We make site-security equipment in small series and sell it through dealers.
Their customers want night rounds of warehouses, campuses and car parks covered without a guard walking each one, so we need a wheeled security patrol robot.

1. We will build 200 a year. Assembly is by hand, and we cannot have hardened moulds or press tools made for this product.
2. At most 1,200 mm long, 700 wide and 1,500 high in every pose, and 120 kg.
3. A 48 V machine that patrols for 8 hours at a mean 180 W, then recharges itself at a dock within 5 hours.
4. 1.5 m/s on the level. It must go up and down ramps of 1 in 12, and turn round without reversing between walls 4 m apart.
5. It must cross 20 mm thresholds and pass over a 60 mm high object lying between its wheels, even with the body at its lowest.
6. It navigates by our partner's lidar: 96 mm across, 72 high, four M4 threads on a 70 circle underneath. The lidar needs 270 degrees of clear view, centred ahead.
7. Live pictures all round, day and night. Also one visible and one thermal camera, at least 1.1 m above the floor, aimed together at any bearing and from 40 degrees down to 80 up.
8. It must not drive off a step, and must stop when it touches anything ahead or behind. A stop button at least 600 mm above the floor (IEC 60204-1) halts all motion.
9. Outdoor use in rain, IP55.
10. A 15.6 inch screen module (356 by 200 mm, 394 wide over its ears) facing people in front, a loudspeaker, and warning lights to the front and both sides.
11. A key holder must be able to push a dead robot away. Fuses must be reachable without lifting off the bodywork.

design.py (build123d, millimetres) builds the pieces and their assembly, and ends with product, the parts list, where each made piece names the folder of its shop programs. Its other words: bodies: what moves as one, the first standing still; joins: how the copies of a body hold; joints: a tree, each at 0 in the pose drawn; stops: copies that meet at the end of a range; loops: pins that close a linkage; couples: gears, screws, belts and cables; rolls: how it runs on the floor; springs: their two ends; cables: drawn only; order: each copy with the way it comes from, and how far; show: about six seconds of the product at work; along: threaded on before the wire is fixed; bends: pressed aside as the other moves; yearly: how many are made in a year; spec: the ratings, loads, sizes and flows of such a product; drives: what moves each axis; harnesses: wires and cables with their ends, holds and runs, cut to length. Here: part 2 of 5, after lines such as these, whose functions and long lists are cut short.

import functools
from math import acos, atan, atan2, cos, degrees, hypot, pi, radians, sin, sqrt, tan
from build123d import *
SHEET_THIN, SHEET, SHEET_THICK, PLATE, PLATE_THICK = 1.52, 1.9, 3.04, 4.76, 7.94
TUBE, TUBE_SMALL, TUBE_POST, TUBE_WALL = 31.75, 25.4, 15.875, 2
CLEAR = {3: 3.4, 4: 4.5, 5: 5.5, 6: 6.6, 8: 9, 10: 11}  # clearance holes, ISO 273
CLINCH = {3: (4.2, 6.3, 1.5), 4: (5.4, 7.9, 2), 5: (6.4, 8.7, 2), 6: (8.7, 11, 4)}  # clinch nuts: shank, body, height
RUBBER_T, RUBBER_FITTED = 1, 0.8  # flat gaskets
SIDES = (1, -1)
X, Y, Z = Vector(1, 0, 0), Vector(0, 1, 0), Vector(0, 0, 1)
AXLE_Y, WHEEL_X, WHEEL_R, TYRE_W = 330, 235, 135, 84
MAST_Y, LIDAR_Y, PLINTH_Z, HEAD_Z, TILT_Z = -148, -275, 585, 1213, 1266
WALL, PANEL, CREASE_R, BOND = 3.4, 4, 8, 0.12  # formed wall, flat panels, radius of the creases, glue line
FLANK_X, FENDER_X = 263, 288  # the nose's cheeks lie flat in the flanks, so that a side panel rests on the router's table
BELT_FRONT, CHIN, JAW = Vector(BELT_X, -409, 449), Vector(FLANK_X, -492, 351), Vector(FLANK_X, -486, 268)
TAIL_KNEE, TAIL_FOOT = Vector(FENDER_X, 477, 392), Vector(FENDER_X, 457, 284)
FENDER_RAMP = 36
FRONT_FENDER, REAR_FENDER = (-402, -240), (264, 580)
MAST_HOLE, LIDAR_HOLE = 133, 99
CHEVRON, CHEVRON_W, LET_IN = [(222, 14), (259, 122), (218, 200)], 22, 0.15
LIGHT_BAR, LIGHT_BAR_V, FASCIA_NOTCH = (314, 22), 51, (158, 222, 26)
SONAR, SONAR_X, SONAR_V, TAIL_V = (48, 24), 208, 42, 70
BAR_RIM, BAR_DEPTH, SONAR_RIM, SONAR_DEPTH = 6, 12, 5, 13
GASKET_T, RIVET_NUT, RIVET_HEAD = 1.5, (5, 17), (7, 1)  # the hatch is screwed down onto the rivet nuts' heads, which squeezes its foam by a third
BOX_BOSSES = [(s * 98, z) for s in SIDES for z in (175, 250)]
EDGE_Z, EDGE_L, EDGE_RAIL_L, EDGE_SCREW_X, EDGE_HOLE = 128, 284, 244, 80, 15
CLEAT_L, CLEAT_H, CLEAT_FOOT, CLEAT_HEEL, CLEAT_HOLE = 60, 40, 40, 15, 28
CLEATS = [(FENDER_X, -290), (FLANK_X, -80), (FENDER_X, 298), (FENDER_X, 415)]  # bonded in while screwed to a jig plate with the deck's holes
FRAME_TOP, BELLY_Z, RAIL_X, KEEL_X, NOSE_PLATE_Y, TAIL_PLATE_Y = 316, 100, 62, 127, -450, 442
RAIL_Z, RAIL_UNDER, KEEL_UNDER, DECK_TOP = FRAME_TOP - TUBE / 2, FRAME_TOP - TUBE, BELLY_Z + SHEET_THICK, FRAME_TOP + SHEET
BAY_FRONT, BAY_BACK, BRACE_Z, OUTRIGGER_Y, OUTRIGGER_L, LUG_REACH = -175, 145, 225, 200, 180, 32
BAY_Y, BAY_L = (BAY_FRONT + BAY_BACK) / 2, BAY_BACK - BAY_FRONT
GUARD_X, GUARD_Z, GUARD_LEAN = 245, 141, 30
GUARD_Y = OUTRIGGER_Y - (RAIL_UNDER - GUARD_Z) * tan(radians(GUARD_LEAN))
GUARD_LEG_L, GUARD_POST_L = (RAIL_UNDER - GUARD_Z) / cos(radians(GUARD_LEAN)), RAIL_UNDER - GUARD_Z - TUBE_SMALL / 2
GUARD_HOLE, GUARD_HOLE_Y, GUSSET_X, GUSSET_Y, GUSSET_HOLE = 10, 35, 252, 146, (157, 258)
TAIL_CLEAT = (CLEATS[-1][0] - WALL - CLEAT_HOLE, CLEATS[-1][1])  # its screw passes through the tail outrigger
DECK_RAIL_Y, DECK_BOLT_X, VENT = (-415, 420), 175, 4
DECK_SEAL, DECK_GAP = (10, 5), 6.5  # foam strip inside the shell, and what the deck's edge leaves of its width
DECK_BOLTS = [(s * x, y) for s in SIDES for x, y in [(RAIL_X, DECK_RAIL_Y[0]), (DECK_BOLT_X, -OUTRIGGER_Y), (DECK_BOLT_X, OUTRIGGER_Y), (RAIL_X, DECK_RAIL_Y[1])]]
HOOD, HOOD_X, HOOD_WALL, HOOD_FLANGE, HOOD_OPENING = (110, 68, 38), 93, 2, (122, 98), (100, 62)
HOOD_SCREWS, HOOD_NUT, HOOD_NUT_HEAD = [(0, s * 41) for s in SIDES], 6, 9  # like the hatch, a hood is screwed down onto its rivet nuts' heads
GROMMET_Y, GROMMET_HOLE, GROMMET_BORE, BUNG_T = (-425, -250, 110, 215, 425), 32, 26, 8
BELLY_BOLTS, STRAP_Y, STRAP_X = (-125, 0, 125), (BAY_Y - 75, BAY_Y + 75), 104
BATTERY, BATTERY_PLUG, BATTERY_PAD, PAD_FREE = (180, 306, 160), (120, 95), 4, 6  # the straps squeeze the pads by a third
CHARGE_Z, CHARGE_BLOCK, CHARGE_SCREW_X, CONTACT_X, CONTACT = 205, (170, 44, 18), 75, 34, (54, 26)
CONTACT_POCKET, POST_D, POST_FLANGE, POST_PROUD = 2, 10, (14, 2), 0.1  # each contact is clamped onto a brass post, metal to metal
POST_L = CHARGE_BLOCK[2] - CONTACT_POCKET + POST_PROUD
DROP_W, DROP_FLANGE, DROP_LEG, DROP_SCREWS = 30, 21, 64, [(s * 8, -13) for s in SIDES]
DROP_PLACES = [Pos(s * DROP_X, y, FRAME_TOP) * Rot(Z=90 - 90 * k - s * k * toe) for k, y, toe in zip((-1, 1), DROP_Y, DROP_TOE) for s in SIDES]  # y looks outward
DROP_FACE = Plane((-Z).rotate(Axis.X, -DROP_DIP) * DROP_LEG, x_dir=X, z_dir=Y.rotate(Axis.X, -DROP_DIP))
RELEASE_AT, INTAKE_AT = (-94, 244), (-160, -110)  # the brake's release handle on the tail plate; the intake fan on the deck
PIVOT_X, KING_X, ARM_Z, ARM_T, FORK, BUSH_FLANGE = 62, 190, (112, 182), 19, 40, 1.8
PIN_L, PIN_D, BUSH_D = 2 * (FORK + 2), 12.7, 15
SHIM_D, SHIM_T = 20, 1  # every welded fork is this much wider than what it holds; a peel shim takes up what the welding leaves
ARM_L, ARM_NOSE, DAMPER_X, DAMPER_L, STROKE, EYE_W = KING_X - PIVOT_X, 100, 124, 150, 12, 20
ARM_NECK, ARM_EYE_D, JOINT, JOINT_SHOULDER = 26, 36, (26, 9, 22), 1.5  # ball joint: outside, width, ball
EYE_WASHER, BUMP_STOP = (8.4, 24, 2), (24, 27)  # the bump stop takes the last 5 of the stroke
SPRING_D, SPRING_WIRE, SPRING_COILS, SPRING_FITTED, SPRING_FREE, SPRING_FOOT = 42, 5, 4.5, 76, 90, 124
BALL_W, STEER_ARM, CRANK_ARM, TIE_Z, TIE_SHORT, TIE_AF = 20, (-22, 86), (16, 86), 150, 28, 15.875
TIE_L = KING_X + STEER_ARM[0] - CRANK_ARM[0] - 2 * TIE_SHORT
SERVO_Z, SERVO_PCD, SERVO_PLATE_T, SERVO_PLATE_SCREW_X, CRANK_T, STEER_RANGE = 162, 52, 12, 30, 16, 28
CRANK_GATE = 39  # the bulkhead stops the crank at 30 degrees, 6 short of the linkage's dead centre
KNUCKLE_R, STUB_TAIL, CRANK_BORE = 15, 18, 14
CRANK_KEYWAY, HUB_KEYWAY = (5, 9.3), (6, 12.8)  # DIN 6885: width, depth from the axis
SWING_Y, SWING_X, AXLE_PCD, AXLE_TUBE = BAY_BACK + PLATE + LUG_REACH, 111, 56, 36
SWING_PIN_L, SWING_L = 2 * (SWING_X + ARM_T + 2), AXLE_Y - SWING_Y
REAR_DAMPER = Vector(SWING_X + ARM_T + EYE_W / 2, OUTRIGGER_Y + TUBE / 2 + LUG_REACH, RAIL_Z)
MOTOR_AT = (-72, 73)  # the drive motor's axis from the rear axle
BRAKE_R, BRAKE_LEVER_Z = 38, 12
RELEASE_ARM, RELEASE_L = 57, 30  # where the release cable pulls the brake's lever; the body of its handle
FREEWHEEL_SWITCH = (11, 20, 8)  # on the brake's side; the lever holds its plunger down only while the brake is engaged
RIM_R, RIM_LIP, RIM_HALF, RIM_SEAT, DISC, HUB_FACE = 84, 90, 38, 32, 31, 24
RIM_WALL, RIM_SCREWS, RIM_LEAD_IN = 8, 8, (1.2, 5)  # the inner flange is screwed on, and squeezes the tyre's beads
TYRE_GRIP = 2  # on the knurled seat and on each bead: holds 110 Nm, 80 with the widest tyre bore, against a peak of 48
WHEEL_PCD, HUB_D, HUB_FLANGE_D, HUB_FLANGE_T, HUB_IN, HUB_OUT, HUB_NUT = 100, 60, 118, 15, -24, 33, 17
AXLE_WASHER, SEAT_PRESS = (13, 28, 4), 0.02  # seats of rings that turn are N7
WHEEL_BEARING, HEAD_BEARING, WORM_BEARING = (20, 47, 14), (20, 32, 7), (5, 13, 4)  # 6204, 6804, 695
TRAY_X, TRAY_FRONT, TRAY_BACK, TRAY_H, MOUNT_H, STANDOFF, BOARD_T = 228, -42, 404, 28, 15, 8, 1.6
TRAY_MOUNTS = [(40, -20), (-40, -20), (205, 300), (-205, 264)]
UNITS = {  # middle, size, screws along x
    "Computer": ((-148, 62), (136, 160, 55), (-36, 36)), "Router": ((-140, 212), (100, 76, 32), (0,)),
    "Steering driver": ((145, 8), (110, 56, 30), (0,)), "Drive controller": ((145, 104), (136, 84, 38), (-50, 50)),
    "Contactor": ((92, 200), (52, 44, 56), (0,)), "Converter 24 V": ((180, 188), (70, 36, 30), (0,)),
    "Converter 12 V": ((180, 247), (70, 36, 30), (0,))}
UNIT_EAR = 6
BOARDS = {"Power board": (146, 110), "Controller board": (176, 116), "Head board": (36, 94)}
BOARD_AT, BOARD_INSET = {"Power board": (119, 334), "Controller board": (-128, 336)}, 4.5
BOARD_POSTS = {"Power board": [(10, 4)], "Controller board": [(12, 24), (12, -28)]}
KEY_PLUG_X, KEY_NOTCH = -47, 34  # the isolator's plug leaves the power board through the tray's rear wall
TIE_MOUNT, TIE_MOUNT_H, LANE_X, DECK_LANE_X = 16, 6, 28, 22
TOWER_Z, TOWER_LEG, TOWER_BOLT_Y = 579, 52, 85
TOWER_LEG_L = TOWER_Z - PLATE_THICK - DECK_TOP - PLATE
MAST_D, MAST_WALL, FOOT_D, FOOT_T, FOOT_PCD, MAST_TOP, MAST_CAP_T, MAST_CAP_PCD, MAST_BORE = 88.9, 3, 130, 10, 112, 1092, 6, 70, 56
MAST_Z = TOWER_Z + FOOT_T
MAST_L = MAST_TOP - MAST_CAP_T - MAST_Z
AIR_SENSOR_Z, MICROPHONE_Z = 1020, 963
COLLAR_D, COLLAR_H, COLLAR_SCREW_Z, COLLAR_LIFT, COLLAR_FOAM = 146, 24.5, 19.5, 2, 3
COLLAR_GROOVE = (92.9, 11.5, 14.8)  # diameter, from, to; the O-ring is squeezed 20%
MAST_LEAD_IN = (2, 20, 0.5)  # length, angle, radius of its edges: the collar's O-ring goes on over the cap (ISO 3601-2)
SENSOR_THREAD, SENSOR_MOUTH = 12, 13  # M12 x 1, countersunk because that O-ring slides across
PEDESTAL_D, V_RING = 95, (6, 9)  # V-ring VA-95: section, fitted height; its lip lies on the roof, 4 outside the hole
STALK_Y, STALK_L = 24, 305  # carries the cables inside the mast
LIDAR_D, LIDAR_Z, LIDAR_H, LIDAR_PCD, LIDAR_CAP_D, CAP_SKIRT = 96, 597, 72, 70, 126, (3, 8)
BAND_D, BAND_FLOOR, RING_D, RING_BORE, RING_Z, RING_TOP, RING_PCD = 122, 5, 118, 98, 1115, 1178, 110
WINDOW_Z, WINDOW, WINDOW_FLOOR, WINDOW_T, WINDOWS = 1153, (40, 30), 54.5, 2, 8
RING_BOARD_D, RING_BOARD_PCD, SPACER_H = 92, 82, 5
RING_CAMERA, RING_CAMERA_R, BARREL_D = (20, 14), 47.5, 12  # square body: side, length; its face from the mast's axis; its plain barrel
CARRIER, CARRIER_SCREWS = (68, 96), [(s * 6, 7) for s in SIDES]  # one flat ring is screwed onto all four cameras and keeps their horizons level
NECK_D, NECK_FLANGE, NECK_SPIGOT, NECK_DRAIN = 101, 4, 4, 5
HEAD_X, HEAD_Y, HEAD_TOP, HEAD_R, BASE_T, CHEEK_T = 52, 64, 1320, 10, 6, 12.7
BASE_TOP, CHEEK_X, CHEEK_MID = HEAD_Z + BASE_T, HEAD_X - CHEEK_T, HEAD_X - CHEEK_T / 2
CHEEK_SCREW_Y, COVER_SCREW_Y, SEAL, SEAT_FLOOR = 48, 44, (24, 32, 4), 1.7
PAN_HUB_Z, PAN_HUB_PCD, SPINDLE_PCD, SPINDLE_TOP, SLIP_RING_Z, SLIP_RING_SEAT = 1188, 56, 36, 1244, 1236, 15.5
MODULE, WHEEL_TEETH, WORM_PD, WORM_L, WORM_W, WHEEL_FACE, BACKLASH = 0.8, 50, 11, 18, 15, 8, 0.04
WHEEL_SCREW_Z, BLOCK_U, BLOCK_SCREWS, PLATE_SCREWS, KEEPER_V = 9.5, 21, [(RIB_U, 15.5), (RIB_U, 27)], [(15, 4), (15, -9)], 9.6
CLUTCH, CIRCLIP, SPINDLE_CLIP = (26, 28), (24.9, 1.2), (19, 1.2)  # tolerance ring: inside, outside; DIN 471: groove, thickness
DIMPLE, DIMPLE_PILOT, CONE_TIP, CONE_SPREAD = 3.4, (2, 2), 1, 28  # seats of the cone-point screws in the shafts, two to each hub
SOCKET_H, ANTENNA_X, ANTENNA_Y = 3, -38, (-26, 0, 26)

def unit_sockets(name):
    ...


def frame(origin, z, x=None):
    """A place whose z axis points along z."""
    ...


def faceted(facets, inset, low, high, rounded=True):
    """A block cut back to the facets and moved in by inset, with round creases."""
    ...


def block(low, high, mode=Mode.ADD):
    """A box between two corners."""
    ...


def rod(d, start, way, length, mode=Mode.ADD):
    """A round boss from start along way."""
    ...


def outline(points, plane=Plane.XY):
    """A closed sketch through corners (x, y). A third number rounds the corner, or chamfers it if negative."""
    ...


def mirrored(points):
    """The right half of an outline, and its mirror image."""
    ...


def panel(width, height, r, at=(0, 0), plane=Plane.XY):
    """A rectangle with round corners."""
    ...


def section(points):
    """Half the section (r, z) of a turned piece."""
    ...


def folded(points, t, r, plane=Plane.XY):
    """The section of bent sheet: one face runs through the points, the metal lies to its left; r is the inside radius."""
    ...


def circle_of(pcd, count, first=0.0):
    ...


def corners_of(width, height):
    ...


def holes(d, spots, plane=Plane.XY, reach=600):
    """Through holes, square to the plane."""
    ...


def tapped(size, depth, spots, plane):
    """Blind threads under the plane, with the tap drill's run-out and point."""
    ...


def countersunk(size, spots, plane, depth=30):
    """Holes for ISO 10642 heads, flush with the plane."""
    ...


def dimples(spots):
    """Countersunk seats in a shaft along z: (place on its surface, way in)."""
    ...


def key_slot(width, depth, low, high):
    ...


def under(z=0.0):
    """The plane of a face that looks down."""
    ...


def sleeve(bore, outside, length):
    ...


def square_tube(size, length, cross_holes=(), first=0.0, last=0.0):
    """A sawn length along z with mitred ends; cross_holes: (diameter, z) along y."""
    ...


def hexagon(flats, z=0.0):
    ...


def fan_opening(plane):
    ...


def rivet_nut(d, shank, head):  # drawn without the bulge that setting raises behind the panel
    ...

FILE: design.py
def make_stop_button():
    with BuildPart() as button:
        revolve(section([(0, -40), (11, -40), (11, 0), (15, 0), (15, 8), (9, 8), (9, 16), (20, 16), (20, 28, 8), (0, 28)]), Axis.Z)
    return button.part


def make_isolator():
    with BuildPart() as isolator:
        revolve(section([(0, -34), (22, -34, 3), (22, 0), (11, 0), (11, 12), (0, 12)]), Axis.Z)
        extrude(panel(6, 19, 2), 30)
    return isolator.part


def make_panel_seal():
    return sleeve(22, 30, RUBBER_T)


def make_panel_nut():
    return sleeve(22, 30, 6)


# ================================================================ frame
BULKHEAD_Y = (-AXLE_Y - PIN_L / 2 - SHIM_T - PLATE, -AXLE_Y + PIN_L / 2 + PLATE)  # outer faces
# Where a bolt crosses a tube, a solid plug is welded in and dressed flush. The plugs are drilled after welding, through a jig plate with the holes
# of deck or belly plate, and are thick enough for the 3 by which welding may move them.
SLEEVES = {6: (15.875, 7), 8: (19.05, 9)}  # diameter, bore
SLEEVE_HOLE = {6: 16, 8: 19.05}  # drawn bar is under size, and a drilled hole over
TUBES = {  # size, length, cross holes, mitres
    "Top rail": (TUBE, TAIL_PLATE_Y - NOSE_PLATE_Y, [(SLEEVE_HOLE[6], y - NOSE_PLATE_Y) for y in DECK_RAIL_Y] + [(SLEEVE_HOLE[8], MAST_Y + s * TOWER_BOLT_Y - NOSE_PLATE_Y) for s in SIDES]),
    "Keel rail": (TUBE_SMALL, BAY_L, [(SLEEVE_HOLE[6], BAY_L / 2 + y) for y in BELLY_BOLTS]),
    "Outrigger": (TUBE, OUTRIGGER_L, [(SLEEVE_HOLE[6], DECK_BOLT_X - RAIL_X - TUBE / 2)]),
    "Tail outrigger": (TUBE, OUTRIGGER_L + 15, [(SLEEVE_HOLE[6], TAIL_CLEAT[0] - RAIL_X - TUBE / 2)]),
    "Nose brace": (TUBE_SMALL, BULKHEAD_Y[0] - NOSE_PLATE_Y, [(VENT, 35)]),
    "Bay brace": (TUBE_SMALL, BAY_FRONT - PLATE - BULKHEAD_Y[1], [(VENT, 50)]),
    "Guard rail": (TUBE_SMALL, 2 * GUARD_Y, [(GUARD_HOLE, GUARD_Y + s * GUARD_HOLE_Y) for s in SIDES], 45 - GUARD_LEAN / 2, GUARD_LEAN / 2 - 45),
    "Guard leg": (TUBE_SMALL, GUARD_LEG_L, [(VENT, GUARD_LEG_L - 25)], 45 - GUARD_LEAN / 2, -GUARD_LEAN),
    "Guard post": (TUBE_POST, GUARD_POST_L, [(VENT, 30)]),
    "Tower leg": (TUBE_SMALL, TOWER_LEG_L, [(VENT, 30)]),
    "Cable stalk": (TUBE_POST, STALK_L, [(VENT, 15)])}


def make_top_rail():
    return square_tube(*TUBES["Top rail"])


def make_keel_rail():
    return square_tube(*TUBES["Keel rail"])


def make_outrigger():
    return square_tube(*TUBES["Outrigger"])


def make_tail_outrigger():
    return square_tube(*TUBES["Tail outrigger"])


def make_nose_brace():
    return square_tube(*TUBES["Nose brace"])


def make_bay_brace():
    return square_tube(*TUBES["Bay brace"])


def make_guard_rail():
    return square_tube(*TUBES["Guard rail"])


def make_guard_leg():
    return square_tube(*TUBES["Guard leg"])


def make_guard_post():
    return square_tube(*TUBES["Guard post"])


def make_guard_gusset():
    """In the corner between a guard leg and its outrigger; x runs away from the robot's middle."""
    lean = radians(GUARD_LEAN)
    on_leg = lambda y: (y, RAIL_UNDER - (OUTRIGGER_Y - TUBE_SMALL / 2 / cos(lean) - y) / tan(lean))
    with BuildPart() as gusset:
        extrude(outline([(GUSSET_Y, FRAME_TOP, 3), (GUSSET_Y, on_leg(GUSSET_Y + 4)[1]), on_leg(GUSSET_Y + 3), on_leg(OUTRIGGER_Y - TUBE / 2), (OUTRIGGER_Y - TUBE / 2, FRAME_TOP)]), SHEET_THICK / 2, both=True)
        holes(GUARD_HOLE, [GUSSET_HOLE])
    return gusset.part


def make_tower_leg():
    return square_tube(*TUBES["Tower leg"])


def make_cable_stalk():
    return square_tube(*TUBES["Cable stalk"])


def crush_sleeve(size, length):
    d, bore = SLEEVES[size]
    return sleeve(bore, d, length)


def make_deck_sleeve():
    return crush_sleeve(6, TUBE)


def make_tower_sleeve():
    return crush_sleeve(8, TUBE)


def make_keel_sleeve():
    return crush_sleeve(6, TUBE_SMALL)


def end_plate(screws, window):
    with BuildPart() as plate:
        extrude(outline(mirrored([(112, EDGE_Z - 18, 6), (112, 268, 10), (84, FRAME_TOP, 3)])), PLATE)
        holes(CLEAR[5], [*screws, *[(s * EDGE_SCREW_X, EDGE_Z) for s in SIDES]])
        holes(EDGE_HOLE, [(0, EDGE_Z)])
        extrude(window, PLATE, mode=Mode.SUBTRACT)
    return plate.part


def make_nose_plate():
    return end_plate(BOX_BOSSES, panel(70, 50, 10, (0, 245)))


def make_tail_plate():
    with BuildPart() as plate:
        add(end_plate([(s * CHARGE_SCREW_X, CHARGE_Z) for s in SIDES], panel(110, 34, 6, (0, CHARGE_Z))))
        holes(10.4, [RELEASE_AT])
    return plate.part


def make_axle_bulkhead():
    with BuildPart() as plate:
        extrude(outline(mirrored([(CRANK_GATE, TIE_Z - 5, 3), (CRANK_GATE, BELLY_Z, 3), (82, BELLY_Z, 8), (82, RAIL_UNDER)])), PLATE)
        holes(8.4, [(s * PIVOT_X, z) for s in SIDES for z in ARM_Z])
        holes(CLEAR[6], [(s * SERVO_PLATE_SCREW_X, SERVO_Z - SERVO_PLATE_T / 2) for s in SIDES])
        holes(56, [(0, 240)])
    return plate.part


def make_bay_bulkhead():
    with BuildPart() as plate:
        extrude(outline(mirrored([(143, KEEL_UNDER, 3), (143, 200, 20), (82, RAIL_UNDER)])), PLATE)
        extrude(panel(76, 120, 15, (0, 195)), PLATE, mode=Mode.SUBTRACT)
        holes(50, [(s * 82, 165) for s in SIDES])
    return plate.part


def make_servo_plate():
    """Screwed between the bulkheads, so that the servo comes out downward."""
    with BuildPart() as plate:
        extrude(panel(80, PIN_L, 2), SERVO_PLATE_T)
        holes(40.1, [(0, 0)])
        holes(CLEAR[5], circle_of(SERVO_PCD, 4, 45))
        for s in SIDES:
            tapped(6, 13, [(k * SERVO_PLATE_SCREW_X, 0) for k in SIDES], Plane((0, s * PIN_L / 2, SERVO_PLATE_T / 2), x_dir=X, z_dir=s * Y))
    return plate.part


def make_damper_ear():
    top = ARM_Z[1] + DAMPER_L
    with BuildPart() as ear:
        extrude(outline([(48, FRAME_TOP), (DAMPER_X + 15, FRAME_TOP, 10), (DAMPER_X + 15, top + 15, 14), (64, top + 15, 10), (48, FRAME_TOP + 10)]), PLATE)
        holes(8.4, [(DAMPER_X, top)])
    return ear.part


def make_lug():
    with BuildPart() as lug:
        extrude(outline([(-LUG_REACH, -13), (14, -13, 12), (14, 13, 12), (-LUG_REACH, 13)]), PLATE)
        holes(8.4, [(0, 0)])
    return lug.part


def inside_shell(gap, r=0.0):
    """The inside of the shell at the deck's height, round the light bar and the front sonars, moved in by gap."""
    level = lambda a, b: a.Y + (b.Y - a.Y) * (FRAME_TOP - a.Z) / (b.Z - a.Z)
    nose, tail, flank, fender = level(JAW, CHIN) + gap, level(TAIL_FOOT, TAIL_KNEE) - gap, FLANK_X - WALL - gap, FENDER_X - WALL - gap
    bar, sonar, mitre = LIGHT_BAR[0] / 2 + BAR_RIM + gap, SONAR[1] / 2 + SONAR_RIM + gap, (WALL + gap) * tan(atan2(FENDER_X - FLANK_X, FENDER_RAMP) / 2)
    front, back, rear = FRONT_FENDER[0] + mitre, FRONT_FENDER[1] - mitre, REAR_FENDER[0] + mitre
    corners = [(bar, nose + BAR_DEPTH), (bar, nose), (SONAR_X - sonar, nose), (SONAR_X - sonar, nose + SONAR_DEPTH), (SONAR_X + sonar, nose + SONAR_DEPTH), (SONAR_X + sonar, nose), (flank, nose),
               (flank, front - FENDER_RAMP), (fender, front), (fender, back), (flank, back + FENDER_RAMP), (flank, rear - FENDER_RAMP), (fender, rear), (fender, tail)]
    return outline(mirrored([(x, y, r) for x, y in corners]))


def make_deck_seal():
    width, height = DECK_SEAL
    with BuildPart() as seal:
        extrude(inside_shell(0), height)
        extrude(inside_shell(width), height, mode=Mode.SUBTRACT)
    return seal.part


def make_deck():
    with BuildPart() as deck:
        extrude(inside_shell(DECK_GAP, 3), SHEET)
        extrude([panel(*HOOD_OPENING, 4, (s * HOOD_X, -AXLE_Y)) for s in SIDES], SHEET, mode=Mode.SUBTRACT)
        holes(CLEAR[6], DECK_BOLTS + [(s * (x - WALL - CLEAT_HOLE), y) for s in SIDES for x, y in CLEATS])
        holes(CLEAR[8], [(x, MAST_Y + y) for x, y in corners_of(2 * RAIL_X, 2 * TOWER_BOLT_Y)])
        holes(CLINCH[6][0], TRAY_MOUNTS)
        holes(HOOD_NUT, [(s * HOOD_X + x, y - AXLE_Y) for s in SIDES for x, y in HOOD_SCREWS])
        holes(GROMMET_HOLE, [(0, y) for y in GROMMET_Y])
        holes(CLEAR[4], [tuple((f * Pos(*p)).position)[:2] for f in DROP_PLACES for p in DROP_SCREWS])
        fan_opening(Plane((*INTAKE_AT, 0)))
    return deck.part


@functools.cache
def hood_skin(inset):
    draft = tan(radians(4))
    walls = [Plane(s * way * size / 2, z_dir=s * way + Z * draft) for way, size in zip((X, Y), HOOD) for s in SIDES]
    return faceted([Plane.XY.offset(HOOD[2]), *walls], inset, (-100, -100, -14), (100, 100, 100))


def make_damper_hood():
    with BuildPart() as hood:
        add(hood_skin(0))
        extrude(panel(*HOOD_FLANGE, 0), HOOD_WALL)
        add(hood_skin(HOOD_WALL), mode=Mode.SUBTRACT)
        split(bisect_by=Plane.XY)
        holes(CLEAR[4], HOOD_SCREWS)
    return hood.part


def make_hood_gasket():
    with BuildPart() as gasket:
        extrude(panel(*HOOD_FLANGE, 2), GASKET_T)
        extrude(panel(*HOOD_OPENING, 4), GASKET_T, mode=Mode.SUBTRACT)
        holes(HOOD_NUT_HEAD + 0.6, HOOD_SCREWS)
    return gasket.part


def make_hood_nut():
    return rivet_nut(4, HOOD_NUT, HOOD_NUT_HEAD)


def make_belly_plate():
    with BuildPart() as plate:
        extrude(panel(2 * KEEL_X + TUBE_SMALL, BAY_L, 6), SHEET_THICK)
        holes(CLEAR[6], [(s * KEEL_X, y) for s in SIDES for y in BELLY_BOLTS])
        holes(CLINCH[5][0], [(s * STRAP_X, y - BAY_Y) for s in SIDES for y in STRAP_Y])
    return plate.part


def make_battery_pad():
    with BuildPart() as pad:
        extrude(panel(BATTERY[0] - 4, STRAP_W, 2), PAD_FREE)
    return pad.part


STRAP_HALF, STRAP_END, STRAP_H, STRAP_W, STRAP_T, STRAP_R = BATTERY[0] / 2 + 0.5, STRAP_X + 8, BATTERY_PAD + BATTERY[2], 25.4, 1.588, 3


def make_battery_strap():
    with BuildPart() as strap:
        extrude(folded(mirrored([(-STRAP_END, 0), (-STRAP_HALF, 0), (-STRAP_HALF, STRAP_H)]), STRAP_T, STRAP_R, Plane.XZ), STRAP_W / 2, both=True)
        holes(CLEAR[5], [(s * STRAP_X, 0) for s in SIDES])
    return strap.part


def make_charging_block():
    length, height, depth = CHARGE_BLOCK
    with BuildPart() as holder:
        extrude(panel(length, height, 6), depth)
        extrude([panel(CONTACT[0] + 0.6, CONTACT[1] + 0.6, 5.3, (s * CONTACT_X, 0), Plane.XY.offset(depth)) for s in SIDES], -CONTACT_POCKET, mode=Mode.SUBTRACT)
        holes(CLEAR[5], [(s * CHARGE_SCREW_X, 0) for s in SIDES])
        holes(POST_D, [(s * CONTACT_X, 0) for s in SIDES])
    return holder.part


def make_contact_post():
    bore, seat, (flange, thickness) = CLEAR[4] / 2, POST_D / 2 + 0.04, POST_FLANGE
    with BuildPart() as post:
        revolve(section([(bore, -thickness), (flange / 2, -thickness, -0.3), (flange / 2, 0), (seat, 0), (seat, POST_L, -0.4), (bore, POST_L)]), Axis.Z)
    return post.part


def make_charging_contact():
    with BuildPart() as contact:
        extrude(panel(*CONTACT, 5), PLATE)
        countersunk(4, [(0, 0)], Plane.XY.offset(PLATE))
    return contact.part


# ================================================================ suspension, steering and drive
JOINT_SEAT = JOINT[0] - 2 * SEAT_PRESS


def make_wishbone():
    """The ball joint is pressed into the eye against a shoulder, which lies on the side away from the knuckle."""
    eye, neck, face = DAMPER_X - PIVOT_X, ARM_NECK / 2, JOINT[1] / 2
    half = [(ARM_L, neck, 0), (eye + 26, neck, 6), (eye + 12, 24, 4), (eye - 14, 24, 6), (14, FORK, 6), (-11, FORK, 1), (-11, 22, 2), (12, 22, 6), (eye - 22, EYE_W / 2, 6), (eye + 17, EYE_W / 2, 5)]
    with BuildPart() as arm:
        with BuildSketch() as plan:
            add(outline(half + [(x, -y, r) for x, y, r in half[::-1]]))
            with Locations((ARM_L, 0)):
                Circle(ARM_EYE_D / 2)
            fillet(plan.vertices().filter_by_position(Axis.X, ARM_NOSE, ARM_L), 6)
        extrude(amount=ARM_T / 2, both=True)
        block((ARM_NOSE, -FORK, face), (2 * ARM_L, FORK, ARM_T), Mode.SUBTRACT)
        block((ARM_NOSE, -FORK, -ARM_T), (2 * ARM_L, FORK, -face - JOINT_SHOULDER), Mode.SUBTRACT)
        holes(BUSH_D, [(0, 0)], Plane.XZ)
        holes(8.4, [(eye, 0)], Plane.XZ)
        holes(JOINT[0] - 3, [(ARM_L, 0)])
        rod(JOINT_SEAT, (ARM_L, 0, -face), Z, ARM_T, Mode.SUBTRACT)
    return arm.part


def make_ball_joint():
    outside, width, ball = JOINT
    with BuildPart() as race:
        Cylinder(outside / 2, width)
        Sphere(ball / 2 + 0.05, mode=Mode.SUBTRACT)
    return race.part


def spaced_ball(d):
    """A joint's ball with its two spacers, for an M10 bolt."""
    with BuildPart() as ball:
        Sphere(d / 2)
        Cylinder(6.75, BALL_W)
        holes(10.1, [(0, 0)])
    return ball.part


def make_joint_ball():
    return spaced_ball(JOINT[2])


def make_pivot_bush():
    """Pressing closes the bore to 0.06 of play; the flange lies captive between arm and frame."""
    bore, seat = PIN_D / 2 + 0.075, BUSH_D / 2 + 0.045
    with BuildPart() as bush:
        revolve(section([(bore, BUSH_FLANGE, -0.3), (9.4, BUSH_FLANGE), (9.4, 0), (seat, 0), (seat, -15, -0.4), (bore, -15)]), Axis.Z)
    return bush.part


def tapped_pin(length):
    with BuildPart() as pin:
        rod(PIN_D, (0, 0, 0), Z, length)
        for end in (under(), Plane.XY.offset(length)):
            tapped(8, 18, [(0, 0)], end)
    return pin.part


def make_wishbone_pin():
    return tapped_pin(PIN_L)


def make_swing_pin():
    return tapped_pin(SWING_PIN_L)


@functools.cache
def make_left_knuckle():
    low, high, r = ARM_Z[0] + BALL_W / 2 - WHEEL_R, ARM_Z[1] - BALL_W / 2 - WHEEL_R, KNUCKLE_R
    (x, y), floor = STEER_ARM, Plane.XY.offset(low)
    with BuildPart() as knuckle:
        extrude(outline([(-r, -r, 14), (r, -r, 2), (r, r + 4, 6), (x + 11, y - 8, 20), (x + 11, y + 11, 10), (x - 11, y + 11, 10), (x - 11, y - 12, 10), (-9, 24, 8), (-r, 6, 10)], floor), TIE_Z - BALL_W / 2 - WHEEL_R - low)
        extrude(outline([(-r, -r, 14), (r, -r, 2), (r, r - 1, 2), (-8, r - 1, 6), (-r, 3, 6)], floor), high - low)
        holes(10.2, [(0, 0)])
        holes(10, [STEER_ARM])
        holes(STUB_TAIL, [(0, 0)], Plane.YZ)
    return knuckle.part


def make_right_knuckle():
    with BuildPart() as knuckle:
        add(make_left_knuckle())
        mirror(about=Plane.YZ, mode=Mode.REPLACE)
    return knuckle.part


STUB_THREAD = (HUB_NUT + 2.3, HUB_NUT + 20)
STUB_RELIEF = (9.4, HUB_NUT - 0.8, STUB_THREAD[0])


def make_stub_axle():
    """Slides into the knuckle with slow retaining compound, and is turned by hand until the king bolt passes through its tail and pins it."""
    king, journal, tail = KING_X - WHEEL_X, WHEEL_BEARING[0] / 2, STUB_TAIL / 2 - 0.02
    (relief, shoulder, start), end = STUB_RELIEF, STUB_THREAD[1]
    with BuildPart() as stub:
        revolve(section([(0, king - 14), (tail, king - 14, -0.8), (tail, king + KNUCKLE_R), (13.5, king + KNUCKLE_R), (13.5, HUB_IN), (journal, HUB_IN), (journal, shoulder, -0.6),
                         (relief / 2, shoulder), (relief / 2, start), (6, start), (6, end, -1.2), (0, end)]), Axis.Z)
        holes(10.2, [(0, king)], Plane.XZ)
    return stub.part


def make_steering_crank():
    x, y = CRANK_ARM
    with BuildPart() as crank:
        extrude(outline(mirrored([(14, -14, 13), (14, 12, 10), (9, 24, 10), (9, y - 28, 10), (x + 11, y - 10, 8), (x + 11, y + 11, 10)])), CRANK_T)
        holes(CRANK_BORE, [(0, 0)])
        key_slot(*CRANK_KEYWAY, 0, CRANK_T)
        holes(10, [(s * x, y) for s in SIDES])
    return crank.part


def make_tie_rod():
    with BuildPart() as tie:
        extrude(hexagon(TIE_AF), TIE_L)
        for end in (under(), Plane.XY.offset(TIE_L)):
            tapped(10, 25, [(0, 0)], end)
    return tie.part


def make_trailing_arm():
    """x runs from the pivot to the axle."""
    eye = (REAR_DAMPER.Y - SWING_Y, REAR_DAMPER.Z - DAMPER_L - WHEEL_R)
    with BuildPart() as arm:
        extrude(outline([(-16, -16, 15), (SWING_L - 60, -16, 30), (SWING_L - 25, -36, 25), (SWING_L + 36, -36, 32), (SWING_L + 36, 36, 32), (SWING_L - 22, 36, 25),
                         (SWING_L - 45, 27, 20), (eye[0] - 10, 27, 20), (-16, 14, 12)]), ARM_T)
        holes(BUSH_D, [(0, 0)])
        holes(AXLE_TUBE + 0.3, [(SWING_L, 0)])
        holes(8.4, [(SWING_L + x, y) for x, y in circle_of(AXLE_PCD, 4, 45)])
        holes(8, [eye])
    return arm.part


def make_eye_sleeve():
    with BuildPart() as part:
        revolve(section([(4.1, 0), (PIN_D / 2, 0, -0.4), (PIN_D / 2, EYE_W, -0.4), (4.1, EYE_W)]), Axis.Z)
    return part.part


def make_eye_washer():
    return sleeve(*EYE_WASHER)


def make_fork_shim():
    with BuildPart() as shim:
        add(sleeve(8.4, SHIM_D, SHIM_T))
        key_slot(8.2, SHIM_D, 0, SHIM_T)
    return shim.part


def make_coil_spring():
    return sleeve(SPRING_D - 2 * SPRING_WIRE, SPRING_D, SPRING_FITTED)


def damper_eye(z, neck):
    rod(20, (0.2 - EYE_W / 2, 0, z), X, EYE_W - 0.4)
    block((-7, -6, min(z, neck)), (7, 6, max(z, neck)))
    holes(PIN_D + 0.1, [(0, z)], Plane.YZ)


def make_damper_body():
    """The piston ends the stroke both ways."""
    with BuildPart() as body:
        revolve(section([(0, -19), (15, -19, -1), (15, -86, -1), (5.05, -86), (5.05, -67 - STROKE), (11, -67 - STROKE), (11, STROKE - 57), (0, STROKE - 57)]), Axis.Z)
        damper_eye(0, -20)
    return body.part


def make_damper_rod():
    with BuildPart() as piston:
        revolve(section([(0, -57), (10.95, -57), (10.95, -67), (5, -67), (5, 4 - SPRING_FOOT), (15.5, 4 - SPRING_FOOT), (15.5, -SPRING_FOOT), (22, -SPRING_FOOT), (22, -SPRING_FOOT - 4), (0, -SPRING_FOOT - 4)]), Axis.Z)
        damper_eye(-DAMPER_L, -SPRING_FOOT - 3)
    return piston.part


def make_bump_stop():
    d, length = BUMP_STOP
    with BuildPart() as stop:
        revolve(section([(5, 0), (d / 2, 0), (d / 2, length - 9), (d / 2 - 3, length), (5, length)]), Axis.Z)
    return stop.part


def make_preload_ring():
    return sleeve(30, 44, 8)


def make_rod_end():
    """M10 male, the shank along x."""
    with BuildPart() as housing:
        Cylinder(14, 10.5)
        rod(10, (10, 0, 0), X, 38)
        Sphere(10.55, mode=Mode.SUBTRACT)
    return housing.part


def make_rod_end_ball():
    return spaced_ball(21)


def make_steering_gearhead():
    with BuildPart() as gearhead:
        revolve(section([(8.6, -3), (20, -3), (20, 0), (30, 0, -1), (30, 60), (0, 60), (0, 20), (8.6, 20)]), Axis.Z)
        extrude(panel(60, 60, 6, plane=Plane.XY.offset(60)), 14)
        tapped(5, 10, circle_of(SERVO_PCD, 4, 45), under())
    return gearhead.part


def make_steering_motor():
    with BuildPart() as motor:
        extrude(panel(40, 40, -4), 54)
        rod(38, (0, 0, 54), Z, 18)
        block((-14, 19, 18), (14, 30, 34))
    return motor.part


def make_steering_shaft():
    shoulder = TIE_Z - BALL_W / 2 - SERVO_Z
    end = shoulder - CRANK_T + 1
    with BuildPart() as shaft:
        revolve(section([(0, 19.9), (8.5, 19.9), (8.5, shoulder), (6.99, shoulder), (6.99, end, -0.5), (0, end)]), Axis.Z)
        block((4, -2.48, end + 1), (9, 2.48, shoulder - 1))
        tapped(5, 13, [(0, 0)], under(end))
    return shaft.part


def make_crank_washer():
    return sleeve(5.3, 20, 2)


def make_transaxle():
    """Gearcase and axle tubes, about the rear axle."""
    with BuildPart() as case:
        with BuildSketch(Plane.YZ.offset(-98)):
            Circle(45)
            with Locations(MOTOR_AT):
                Circle(45)
            with Locations(Pos(MOTOR_AT[0] / 2, MOTOR_AT[1] / 2) * Rot(Z=degrees(atan2(MOTOR_AT[1], MOTOR_AT[0])))):
                Rectangle(hypot(*MOTOR_AT), 86)
        extrude(amount=53)
        rod(66, (-45, 0, 0), X, 40)
        rod(AXLE_TUBE, (-205, 0, 0), X, 410)
        for s in SIDES:
            rod(70, (s * SWING_X, 0, 0), -s * X, 12)
            holes(8, circle_of(AXLE_PCD, 4, 45), Plane.YZ.offset(s * SWING_X), 12)
            rod(25.2, (s * 205, 0, 0), -s * X, 85, Mode.SUBTRACT)
    return case.part


def make_drive_motor():
    with BuildPart() as motor:
        extrude(panel(80, 80, -14), 110)
        block((-55, -14, 45), (-38, 14, 75))
    return motor.part


def make_motor_brake():
    with BuildPart() as brake:
        revolve(section([(0, 0), (BRAKE_R, 0), (BRAKE_R, 7), (34, 7), (34, 10), (BRAKE_R, 10), (BRAKE_R, 27, -2), (0, 27)]), Axis.Z)
        block((30, -4, BRAKE_LEVER_Z), (62, 4, 15))  # release lever
        block((30, -4, 24), (62, 4, 27))  # abutment of its cable
        rod(2, (RELEASE_ARM, 0, 15), Z, 9)
    return brake.part


def make_freewheel_switch():
    length, width, height = FREEWHEEL_SWITCH
    with BuildPart() as switch:
        block((0, -width / 2, 0), (length, width / 2, height))
        rod(3, (length - 3, 0, height), Z, BRAKE_LEVER_Z - height)
    return switch.part


def make_release_handle():
    """Without its key the handle can be neither pulled nor turned."""
    with BuildPart() as handle:
        revolve(section([(0, -RELEASE_L), (3.5, -RELEASE_L), (3.5, -16), (5, -16), (5, 0), (10, 0), (10, 3), (8, 3), (8, 29, -1), (0, 29)]), Axis.Z)
        extrude(panel(44, 10, 4, plane=Plane.XY.offset(18)), 9)
        block((-1, -4, 21), (1, 4, 29), Mode.SUBTRACT)
    return handle.part

def make_motor_encoder():
    with BuildPart() as encoder:
        revolve(section([(0, 0), (24, 0), (24, 14, 3), (0, 14)]), Axis.Z)
    return encoder.part


def make_half_shaft():
    with BuildPart() as shaft:
        revolve(section([(0, 120.1 - WHEEL_X), (12.5, 120.1 - WHEEL_X), (12.5, HUB_IN), (9.99, HUB_IN), (9.99, HUB_NUT - 0.8, -0.6), (6, HUB_NUT - 0.8), (6, STUB_THREAD[1], -1), (0, STUB_THREAD[1])]), Axis.Z)
        block((6, -2.98, HUB_IN + 4), (12.5, 2.98, HUB_NUT - 5))
    return shaft.part


# ================================================================ wheels
def make_tyre():
    half, bead = TYRE_W / 2, RIM_SEAT + TYRE_GRIP
    wall = [(RIM_R - TYRE_GRIP, bead, -2), (RIM_LIP + 0.5, bead), (RIM_LIP + 3, half - 3, 3), (108, half + 0.5, 40), (WHEEL_R - 4, half - 4, 17), (WHEEL_R - 0.8, 16.5)]
    wall += [(WHEEL_R - 4, 16), (WHEEL_R - 4, 13.5), (WHEEL_R - 0.5, 13), (WHEEL_R, 1.8), (WHEEL_R - 3.5, 1.2)]
    with BuildPart() as tyre:
        revolve(section(wall + [(p[0], -p[1], *p[2:]) for p in wall[::-1]]), Axis.Z)
    return tyre.part


RIM_DISH = [(RIM_R - 12, DISC, 8), (RIM_R - 5, RIM_HALF, 3)]
FLANGE_SCREWS = circle_of(2 * RIM_R - RIM_WALL, RIM_SCREWS)


def make_rim():
    """Open on the inner side, where the tyre is pressed on."""
    with BuildPart() as rim:
        revolve(section([(HUB_D / 2 + 0.1, DISC), *RIM_DISH, (RIM_LIP, RIM_HALF, -1.5), (RIM_LIP, RIM_SEAT), (RIM_R, RIM_SEAT), (RIM_R, RIM_LEAD_IN[1] - RIM_SEAT),
                         (RIM_R - RIM_LEAD_IN[0], -RIM_SEAT), (RIM_R - RIM_WALL, -RIM_SEAT, -0.5), (RIM_R - RIM_WALL, HUB_FACE, 6), (HUB_D / 2 + 0.1, HUB_FACE, -1)]), Axis.Z)
        holes(CLEAR[10], circle_of(WHEEL_PCD, 4, 45))
        tapped(4, 12, FLANGE_SCREWS, under(-RIM_SEAT))
    return rim.part


def make_rim_flange():
    with BuildPart() as flange:
        add(sleeve(2 * (RIM_R - RIM_WALL - 3), 2 * RIM_LIP, PLATE))
        countersunk(4, FLANGE_SCREWS, Plane.XY.offset(PLATE))
    return flange.part


def hub(bore):
    r, back = HUB_D / 2, HUB_FACE - HUB_FLANGE_T
    with BuildPart() as part:
        revolve(section([(r, HUB_IN, -1), (r, back, 3), (HUB_FLANGE_D / 2, back, -1), (HUB_FLANGE_D / 2, HUB_FACE, -1), (r, HUB_FACE), (r, HUB_OUT, -1),
                         (WHEEL_BEARING[1] / 2, HUB_OUT, -0.6), *bore]), Axis.Z)
        holes(10, circle_of(WHEEL_PCD, 4, 45))
    return part.part


def make_front_hub():
    seat, width = (WHEEL_BEARING[1] - SEAT_PRESS) / 2, WHEEL_BEARING[2]
    return hub([(seat, HUB_NUT - width), (20, HUB_NUT - width), (20, HUB_IN + width), (seat, HUB_IN + width), (seat, HUB_IN, -0.6)])


def make_rear_hub():
    with BuildPart() as part:
        add(hub([(WHEEL_BEARING[1] / 2, HUB_NUT), (10, HUB_NUT), (10, HUB_IN, -0.6)]))
        key_slot(*HUB_KEYWAY, HUB_IN, HUB_NUT)
    return part.part


def make_bearing_spacer():
    return sleeve(20.5, 27, HUB_NUT - HUB_IN - 2 * WHEEL_BEARING[2])


def make_axle_washer():
    return sleeve(*AXLE_WASHER)


CAP_SEAT = WHEEL_BEARING[1] + 0.08  # knurled
CAP_BUTTON = (22, 2)  # the raised middle of its face
PRY_GROOVE = (46, 1.5, 4.5)  # for a lever or a puller


def make_hub_cap():
    seat, (groove, low, high), (button, boss) = CAP_SEAT / 2, PRY_GROOVE, CAP_BUTTON
    with BuildPart() as cap:
        revolve(section([(0, 12 + boss), (button / 2, 12 + boss, -0.8), (button / 2, 12), (26, 12, 5), (26, 0), (seat, 0), (seat, -8, -0.8), (20, -8), (20, 9), (0, 9)]), Axis.Z)
        revolve(section([(groove / 2, low), (HUB_D / 2, low), (HUB_D / 2, high), (groove / 2, high)]), Axis.Z, mode=Mode.SUBTRACT)
    return cap.part


# ================================================================ electronics
def unit_screws(name):
    (x, y), (_, depth, _), along = UNITS[name]
    return [(x + a, y + s * (depth / 2 + UNIT_EAR)) for a in along for s in SIDES]


def board_holes(name):
    return corners_of(*(size - 2 * BOARD_INSET for size in BOARDS[name])) + BOARD_POSTS.get(name, [])


UNIT_SCREWS = [spot for name in UNITS for spot in unit_screws(name)]
STANDOFFS = [(x + u, y + v) for name, (x, y) in BOARD_AT.items() for u, v in board_holes(name)]


def make_tray():
    middle, half = (TRAY_FRONT + TRAY_BACK) / 2, (TRAY_BACK - TRAY_FRONT) / 2
    with BuildPart() as tray:
        extrude(folded(mirrored([(-TRAY_X, TRAY_H), (-TRAY_X, 0)]), SHEET, 2, Plane.XZ.offset(-middle)), half - 6, both=True)
        extrude(folded([(TRAY_FRONT, TRAY_H), (TRAY_FRONT, 0), (TRAY_BACK, 0), (TRAY_BACK, TRAY_H)], SHEET, 2, Plane.YZ), TRAY_X - 6, both=True)
        extrude(panel(KEY_NOTCH, 2 * (TRAY_H - STANDOFF), 3, (BOARD_AT["Power board"][0] + KEY_PLUG_X, TRAY_H), Plane.XZ.offset(-TRAY_BACK)), 2 * SHEET, both=True, mode=Mode.SUBTRACT)
        holes(CLEAR[6], TRAY_MOUNTS)
        holes(CLINCH[4][0], UNIT_SCREWS)
        holes(CLINCH[3][0], STANDOFFS)
        holes(GROMMET_HOLE, [(0, y) for y in GROMMET_Y[2:4]])
    return tray.part


def cased_unit(name, fins=0):
    """A bought box on a flanged base, with cooling fins on its lid."""
    _, (width, depth, height), along = UNITS[name]
    with BuildPart() as unit:
        extrude(panel(width, depth, 3), height)
        extrude(panel(width - 8, depth + 4 * UNIT_EAR - 2, 3), 3)
        holes(CLEAR[4], [(a, s * (depth / 2 + UNIT_EAR)) for a in along for s in SIDES])
        if fins:
            with Locations((0, 0, height)), GridLocations(1, (depth - 6) / fins, 1, fins):
                Box(width, (depth - 6) / fins - 2.5, 12, mode=Mode.SUBTRACT)
        for at, out, (wide, high) in unit_sockets(name):
            extrude(panel(wide, high, 1, plane=Plane(at, x_dir=Z.cross(out), z_dir=out)), -SOCKET_H - 1)
    return unit.part


def make_computer():
    return cased_unit("Computer", 14)


def make_router():
    with BuildPart() as router:
        add(cased_unit("Router"))
        for y in ANTENNA_Y:
            rod(6, (ANTENNA_X, y, UNITS["Router"][1][2]), Z, 7)
    return router.part


def make_antenna():
    with BuildPart() as antenna:
        revolve(section([(3, 0), (5, 0), (5, 22), (3.5, 105, 3), (0, 105), (0, 8), (3, 8)]), Axis.Z)
    return antenna.part


def make_steering_driver():
    return cased_unit("Steering driver", 6)


def make_drive_controller():
    return cased_unit("Drive controller", 9)


def make_contactor():
    return cased_unit("Contactor")


def make_converter_24_v():
    return cased_unit("Converter 24 V", 5)


def make_converter_12_v():
    return cased_unit("Converter 12 V", 5)


def make_battery():
    with BuildPart() as battery:
        extrude(panel(*BATTERY[:2], 8), BATTERY[2])
        fillet(battery.edges().group_by(Axis.Z)[-1], 4)
        extrude(panel(28, 28, 3, BATTERY_PLUG, Plane.YZ.offset(BATTERY[0] / 2)), SOCKET_H)  # sealed M23 socket, which a hand reaches through the left guard
        rod(36, (BATTERY[0] / 2, 40, BATTERY_PLUG[1]), X, 8)  # sealed screw cap over the pack's own fuse, reached in the same way
    return battery.part


def bare_board(name):
    with BuildPart() as board:
        extrude(panel(*BOARDS[name], 2), BOARD_T)
        holes(3.2, board_holes(name))
    return board.part


def make_power_board():
    return bare_board("Power board")


def make_controller_board():
    return bare_board("Controller board")


def make_rubber_mount():
    with BuildPart() as mount:
        rod(20, (0, 0, 0), Z, MOUNT_H)
        rod(6, (0, 0, 0), -Z, 8)
        rod(6, (0, 0, MOUNT_H), -Z, 8, Mode.SUBTRACT)
    return mount.part


def make_grommet():
    r, bore = GROMMET_HOLE / 2, GROMMET_BORE / 2
    with BuildPart() as grommet:
        revolve(section([(bore, -2, 1), (r + 1, -2), (r + 1, 0), (r, 0), (r, SHEET), (r + 3, SHEET), (r + 3, SHEET + 2, 1), (bore, SHEET + 2, 1)]), Axis.Z)
    return grommet.part


def make_small_bung():  # as squeezed into its grommet, its slit shut
    return sleeve(2.6, GROMMET_BORE + 1, BUNG_T)


def make_large_bung():
    return sleeve(7.2, GROMMET_BORE + 1, BUNG_T)


def make_tie_mount():
    with BuildPart() as mount:
        extrude(panel(TIE_MOUNT, TIE_MOUNT, 2), 2)
        block((-5, -4, 2), (5, 4, TIE_MOUNT_H))
        block((-5, -2.5, 2), (5, 2.5, 4), Mode.SUBTRACT)
    return mount.part


def make_sensor_bracket():
    tip = DROP_FACE.from_local_coords((0, 13))
    with BuildPart() as bracket:
        extrude(folded([(tip.Y, tip.Z), (0, 0), (-DROP_FLANGE, 0)], SHEET, 2, Plane.YZ), DROP_W / 2, both=True)
        holes(CLINCH[4][0], DROP_SCREWS, reach=3)
        holes(12.4, [(0, 0)], DROP_FACE, 3)
    return bracket.part


def make_drop_sensor():
    with BuildPart() as sensor:
        revolve(section([(0, 8), (9, 8, -1), (9, 0), (6, 0), (6, -22), (0, -22)]), Axis.Z)
    return sensor.part


# ================================================================ mast, lidar and camera ring
def tower_outline():
    lidar = LIDAR_Y - MAST_Y
    return outline(mirrored([(20, lidar - 50, 10), (50, lidar - 20, 10), (70, -70, 20), (72, 72, 8)]))


def make_tower_top():
    with BuildPart() as plate:
        extrude(tower_outline(), PLATE_THICK)
        holes(MAST_BORE + 8, [(0, 0)])
        extrude(panel(TUBE_POST + 8, TUBE_POST + 16, 3, (0, STALK_Y + 5)), PLATE_THICK)
        holes(40, [(0, LIDAR_Y - MAST_Y)])
        holes(8, circle_of(FOOT_PCD, 6))
        holes(CLEAR[4], [(x, y + LIDAR_Y - MAST_Y) for x, y in circle_of(LIDAR_PCD, 4, 45)])
    return plate.part


def make_tower_foot():
    with BuildPart() as foot:
        extrude(panel(46, 2 * TOWER_BOLT_Y + 28, 5, (TOWER_LEG + 3 - RAIL_X, 0)), PLATE)
        holes(CLEAR[8], [(0, s * TOWER_BOLT_Y) for s in SIDES])
    return foot.part


MAST_SPIGOT = MAST_D / 2 - MAST_WALL - 0.2
SENSOR_HOLES = [Vector(0, -MAST_D / 2, z - MAST_Z) for z in (AIR_SENSOR_Z, MICROPHONE_Z)]


def make_mast_foot():
    with BuildPart() as foot:
        revolve(section([(36, 0, -1), (FOOT_D / 2, 0, -0.5), (FOOT_D / 2, FOOT_T, -0.5), (MAST_SPIGOT, FOOT_T), (MAST_SPIGOT, FOOT_T + 10, -1), (36, FOOT_T + 10, -1)]), Axis.Z)
        holes(CLEAR[8], circle_of(FOOT_PCD, 6))
    return foot.part


def make_mast_tube():
    with BuildPart() as tube:
        add(sleeve(MAST_D - 2 * MAST_WALL, MAST_D, MAST_L))
        with Locations([frame(spot, -Y) for spot in SENSOR_HOLES]):
            CounterSinkHole(SENSOR_THREAD / 2, SENSOR_MOUTH / 2, 2 * MAST_WALL, 90)
    return tube.part


def make_mast_cap():
    r, (lead, angle, blend) = MAST_D / 2, MAST_LEAD_IN
    with BuildPart() as cap:
        revolve(section([(MAST_BORE / 2, 0, -1), (r - lead * tan(radians(angle)), 0, blend), (r, -lead, blend), (r, -MAST_CAP_T),
                         (MAST_SPIGOT, -MAST_CAP_T), (MAST_SPIGOT, -12, -1), (MAST_BORE / 2, -12, -1)]), Axis.Z)
        holes(5, circle_of(MAST_CAP_PCD, 4))
    return cap.part


def make_mast_collar():
    r, bore, (groove, low, high) = COLLAR_D / 2, MAST_D / 2 + 0.3, COLLAR_GROOVE
    with BuildPart() as collar:
        revolve(section([(r - 5, 0), (r, 0), (r, 14.5, 4), (53, 14.5), (53, COLLAR_H, -1.5), (bore, COLLAR_H), (bore, 9, -1), (r - 5, 9)]), Axis.Z)
        rod(groove, (0, 0, low), Z, high - low, Mode.SUBTRACT)
        for x, y in circle_of(2, 3, 90):
            rod(4, (0, 0, COLLAR_SCREW_Z), (x, y, 0), r, Mode.SUBTRACT)  # set screws
    return collar.part


def make_collar_gasket():
    return sleeve(MAST_HOLE + 1, COLLAR_D, COLLAR_FOAM)


def make_lidar_pedestal():
    r, height = PEDESTAL_D / 2, LIDAR_Z - TOWER_Z
    with BuildPart() as pedestal:
        revolve(section([(25, 0), (r, 0, -0.5), (r, height, -0.5), (25, height, -0.5)]), Axis.Z)
        holes(CLEAR[4], circle_of(LIDAR_PCD, 4, 45))
    return pedestal.part


def make_pedestal_seal():
    """As stretched onto the pedestal and pushed down until its lip presses on the roof."""
    r, (wall, height) = PEDESTAL_D / 2, V_RING
    with BuildPart() as seal:
        revolve(section([(r - 1, 2.2), (r + wall - 1.5, -0.5), (r + wall, -0.5), (r + wall, 1), (r + 2, 3), (r + wall, 3.4), (r + wall, height, 0.5), (r - 1, height)]), Axis.Z)
    return seal.part


def make_lidar():
    r = LIDAR_D / 2
    with BuildPart() as lidar:
        revolve(section([(0, -12), (7, -12), (7, -3), (24.9, -3), (24.9, 0), (r, 0), (r, 12), (r - 1, 13), (r - 1, 56), (r, 57), (r, LIDAR_H, -1), (0, LIDAR_H)]), Axis.Z)
        tapped(4, 10, circle_of(LIDAR_PCD, 4, 45), under())
    return lidar.part


def make_lidar_cap():
    r, brim, (wall, drop) = LIDAR_D / 2 + 0.1, LIDAR_CAP_D / 2, CAP_SKIRT
    with BuildPart() as cap:
        revolve(section([(0, 16), (r - 4, 16), (r - 4, 0), (r, 0), (r, -drop, -0.5), (r + wall, -drop), (r + wall, 0), (brim, 11), (brim, 16, 2), (30, 23, 80), (0, 23)]), Axis.Z)
        for x, y in circle_of(2, 3, 90):
            rod(3, (0, 0, -drop / 2), (x, y, 0), brim, Mode.SUBTRACT)  # set screws
    return cap.part


def mast_sensor(d, length):
    with BuildPart() as sensor:
        revolve(section([(0, -9), (6, -9), (6, 0), (d / 2, 0), (d / 2, 12), (d / 2 - 2, 12), (d / 2 - 2, 15), (d / 2, 15), (d / 2, length, 4), (4, length), (4, length - 2), (0, length - 2)]), Axis.Z)
    return sensor.part


def make_air_sensor():
    return mast_sensor(34, 34)


def make_microphone():
    return mast_sensor(26, 36)


def make_ring_band():
    top, r = RING_Z - MAST_TOP, BAND_D / 2
    with BuildPart() as band:
        revolve(section([(MAST_BORE / 2, 0), (MAST_D / 2 + 0.2, 0), (MAST_D / 2 + 0.2, -3, -0.5), (r, -3, -2.5), (r, top, -1), (RING_BORE / 2 - 0.1, top), (RING_BORE / 2 - 0.1, top + 3, -0.5),
                         (RING_BORE / 2 - 2, top + 3), (RING_BORE / 2 - 2, BAND_FLOOR), (MAST_BORE / 2, BAND_FLOOR, -1)]), Axis.Z)
        countersunk(5, circle_of(MAST_CAP_PCD, 4), Plane.XY.offset(BAND_FLOOR))
        holes(3, circle_of(RING_BOARD_PCD, 4, 22.5))
        holes(CLEAR[3], circle_of(RING_PCD, 4, 22.5))
    return band.part


def window_places(radius):
    """The ring's windows, from the front round to the left; z looks outward."""
    return [Rot(Z=360 * k / WINDOWS) * frame((0, -radius, WINDOW_Z - RING_Z), -Y) for k in range(WINDOWS)]


def window_outline(grow=0.0):
    return panel(WINDOW[1] + 2 * grow, WINDOW[0] + 2 * grow, WINDOW[1] / 2 + grow)


def make_camera_ring():
    height = RING_TOP - RING_Z
    with BuildPart() as ring:
        add(sleeve(RING_BORE, RING_D, height))
        for place in window_places(WINDOW_FLOOR):
            extrude(place * window_outline(LET_IN), 10, mode=Mode.SUBTRACT)
            holes(BARREL_D, [(0, 0)], Plane(place), 10)  # plain for the cameras, M12 x 0.5 for the lamps
        tapped(3, 8, circle_of(RING_PCD, 4, 22.5), Plane.XY.offset(height))
        tapped(3, 8, circle_of(RING_PCD, 4, -22.5), under())
    return ring.part


def make_ring_window():
    with BuildPart() as window:
        extrude(window_outline(), WINDOW_T)
    return window.part


CAMERA_TOP = Plane((0, RING_CAMERA[0] / 2, 0), x_dir=X, z_dir=Y)


def make_ring_camera():
    side, length = RING_CAMERA
    with BuildPart() as camera:
        extrude(panel(side, side, 1), -length)
        revolve(section([(0, 6), (BARREL_D / 2 - 0.05, 6, -0.4), (BARREL_D / 2 - 0.05, 0), (0, 0)]), Axis.Z)
        tapped(3, 5, CARRIER_SCREWS, CAMERA_TOP)
    return camera.part


def make_camera_carrier():
    with BuildPart() as carrier:
        add(sleeve(*CARRIER, SHEET))
        for place in window_places(RING_CAMERA_R)[::2]:
            holes(CLEAR[3], CARRIER_SCREWS, Plane(place * CAMERA_TOP.location))
    return carrier.part


def make_infrared_lamp():
    with BuildPart() as module:
        revolve(section([(0, 5.2), (6, 5.2, -0.4), (6, 0), (9, 0), (9, -14, -1), (0, -14)]), Axis.Z)
    return module.part


def make_ring_board():
    with BuildPart() as board:
        rod(RING_BOARD_D, (0, 0, 0), Z, BOARD_T)
        holes(3.2, circle_of(RING_BOARD_PCD, 4, 22.5))
    return board.part


def make_board_spacer():
    return sleeve(3.2, 6, SPACER_H)


def make_neck():
    top, well = HEAD_Z - 2 - RING_TOP, PAN_HUB_Z - 1 - RING_TOP
    with BuildPart() as neck:
        revolve(section([(SEAL[0] / 2 + 0.03, -NECK_SPIGOT, -0.6), (RING_BORE / 2 - 0.1, -NECK_SPIGOT, -0.5), (RING_BORE / 2 - 0.1, 0), (RING_D / 2, 0), (RING_D / 2, NECK_FLANGE, -0.5), (NECK_D / 2, NECK_FLANGE),
                         (NECK_D / 2, top, -3), (36, top), (36, top - 10), (23.5, top - 10), (23.5, well), (SEAL[0] / 2 + 0.03, well)]), Axis.Z)
        countersunk(3, circle_of(RING_PCD, 4, 22.5), Plane.XY.offset(NECK_FLANGE))
        holes(4, circle_of(SPINDLE_PCD, 3))
        rod(NECK_DRAIN, (0, 0, well + NECK_DRAIN / 2 + 0.3), Y, NECK_D, Mode.SUBTRACT)  # drains the well below the pan seal
    return neck.part


# ================================================================ pan-tilt head
SPINDLE_FOOT, SHAFT_R = RING_TOP - NECK_SPIGOT, HEAD_BEARING[0] / 2
HUB_SCREW_WAYS = [(-X).rotate(Axis.Z, s * CONE_SPREAD) for s in SIDES]
WHEEL_MID = SEAT_FLOOR + WORM_W
WHEEL_LOW, WHEEL_HIGH = WHEEL_MID - WHEEL_FACE / 2, WHEEL_MID + WHEEL_FACE / 2
CIRCLIP_GROOVE, CLUTCH_HUB_L = (CIRCLIP[0], WHEEL_HIGH, WHEEL_HIGH + CIRCLIP[1] + 0.1), WHEEL_HIGH + 3
SPINDLE_HUB_Z = BASE_TOP - SEAT_FLOOR - SPINDLE_FOOT
SPINDLE_GROOVE = (SPINDLE_CLIP[0], SPINDLE_HUB_Z + CLUTCH_HUB_L, SPINDLE_HUB_Z + CLUTCH_HUB_L + SPINDLE_CLIP[1] + 0.1)  # its circlip keeps the head on the mast


def hub_dimples(turn, z):
    return [(way.rotate(Axis.Z, turn) * SHAFT_R + Z * z, -way.rotate(Axis.Z, turn)) for way in HUB_SCREW_WAYS]


SPINDLE_DIMPLES = hub_dimples(90, SPINDLE_HUB_Z + WHEEL_SCREW_Z)


def spindle_blank():
    shoulder, top, (groove, low, high) = PAN_HUB_Z + SEAL[2] - SPINDLE_FOOT, SPINDLE_TOP - SPINDLE_FOOT, SPINDLE_GROOVE
    with BuildPart() as blank:
        revolve(section([(6.35, -5), (23, -5, -0.5), (23, 0), (SEAL[0] / 2, 0), (SEAL[0] / 2, shoulder, -0.5), (SHAFT_R, shoulder), (SHAFT_R, low), (groove / 2, low), (groove / 2, high), (SHAFT_R, high),
                         (SHAFT_R, top, -0.4), (6.35, top)]), Axis.Z)
    return blank.part


def make_pan_spindle():
    with BuildPart() as spindle:
        add(spindle_blank())
        rod(SLIP_RING_SEAT, (0, 0, SLIP_RING_Z - SPINDLE_FOOT), Z, SPINDLE_TOP - SLIP_RING_Z, Mode.SUBTRACT)
        holes(CLEAR[4], circle_of(SPINDLE_PCD, 3))
        dimples(SPINDLE_DIMPLES)
    return spindle.part


def make_pan_hub():
    seat, width, low, top = (HEAD_BEARING[1] - SEAT_PRESS) / 2, HEAD_BEARING[2], PAN_HUB_Z - HEAD_Z, BASE_T - SEAT_FLOOR
    with BuildPart() as part:
        revolve(section([(seat, low, -0.4), (22, low, -0.5), (22, -8), (34, -8, -0.5), (34, 0), (19.97, 0), (19.97, top, -0.5), (seat, top, -0.4), (seat, top - width), (14.5, top - width),
                         (14.5, low + SEAL[2] + width), (seat, low + SEAL[2] + width)]), Axis.Z)
        holes(4, circle_of(PAN_HUB_PCD, 4, 45))
    return part.part


INNER_RING_SPACER, PAN_SPACER_Z = (20.2, 23.8), PAN_HUB_Z + SEAL[2] + HEAD_BEARING[2]


def make_pan_spacer():
    return sleeve(*INNER_RING_SPACER, BASE_TOP - SEAT_FLOOR - HEAD_BEARING[2] - PAN_SPACER_Z)
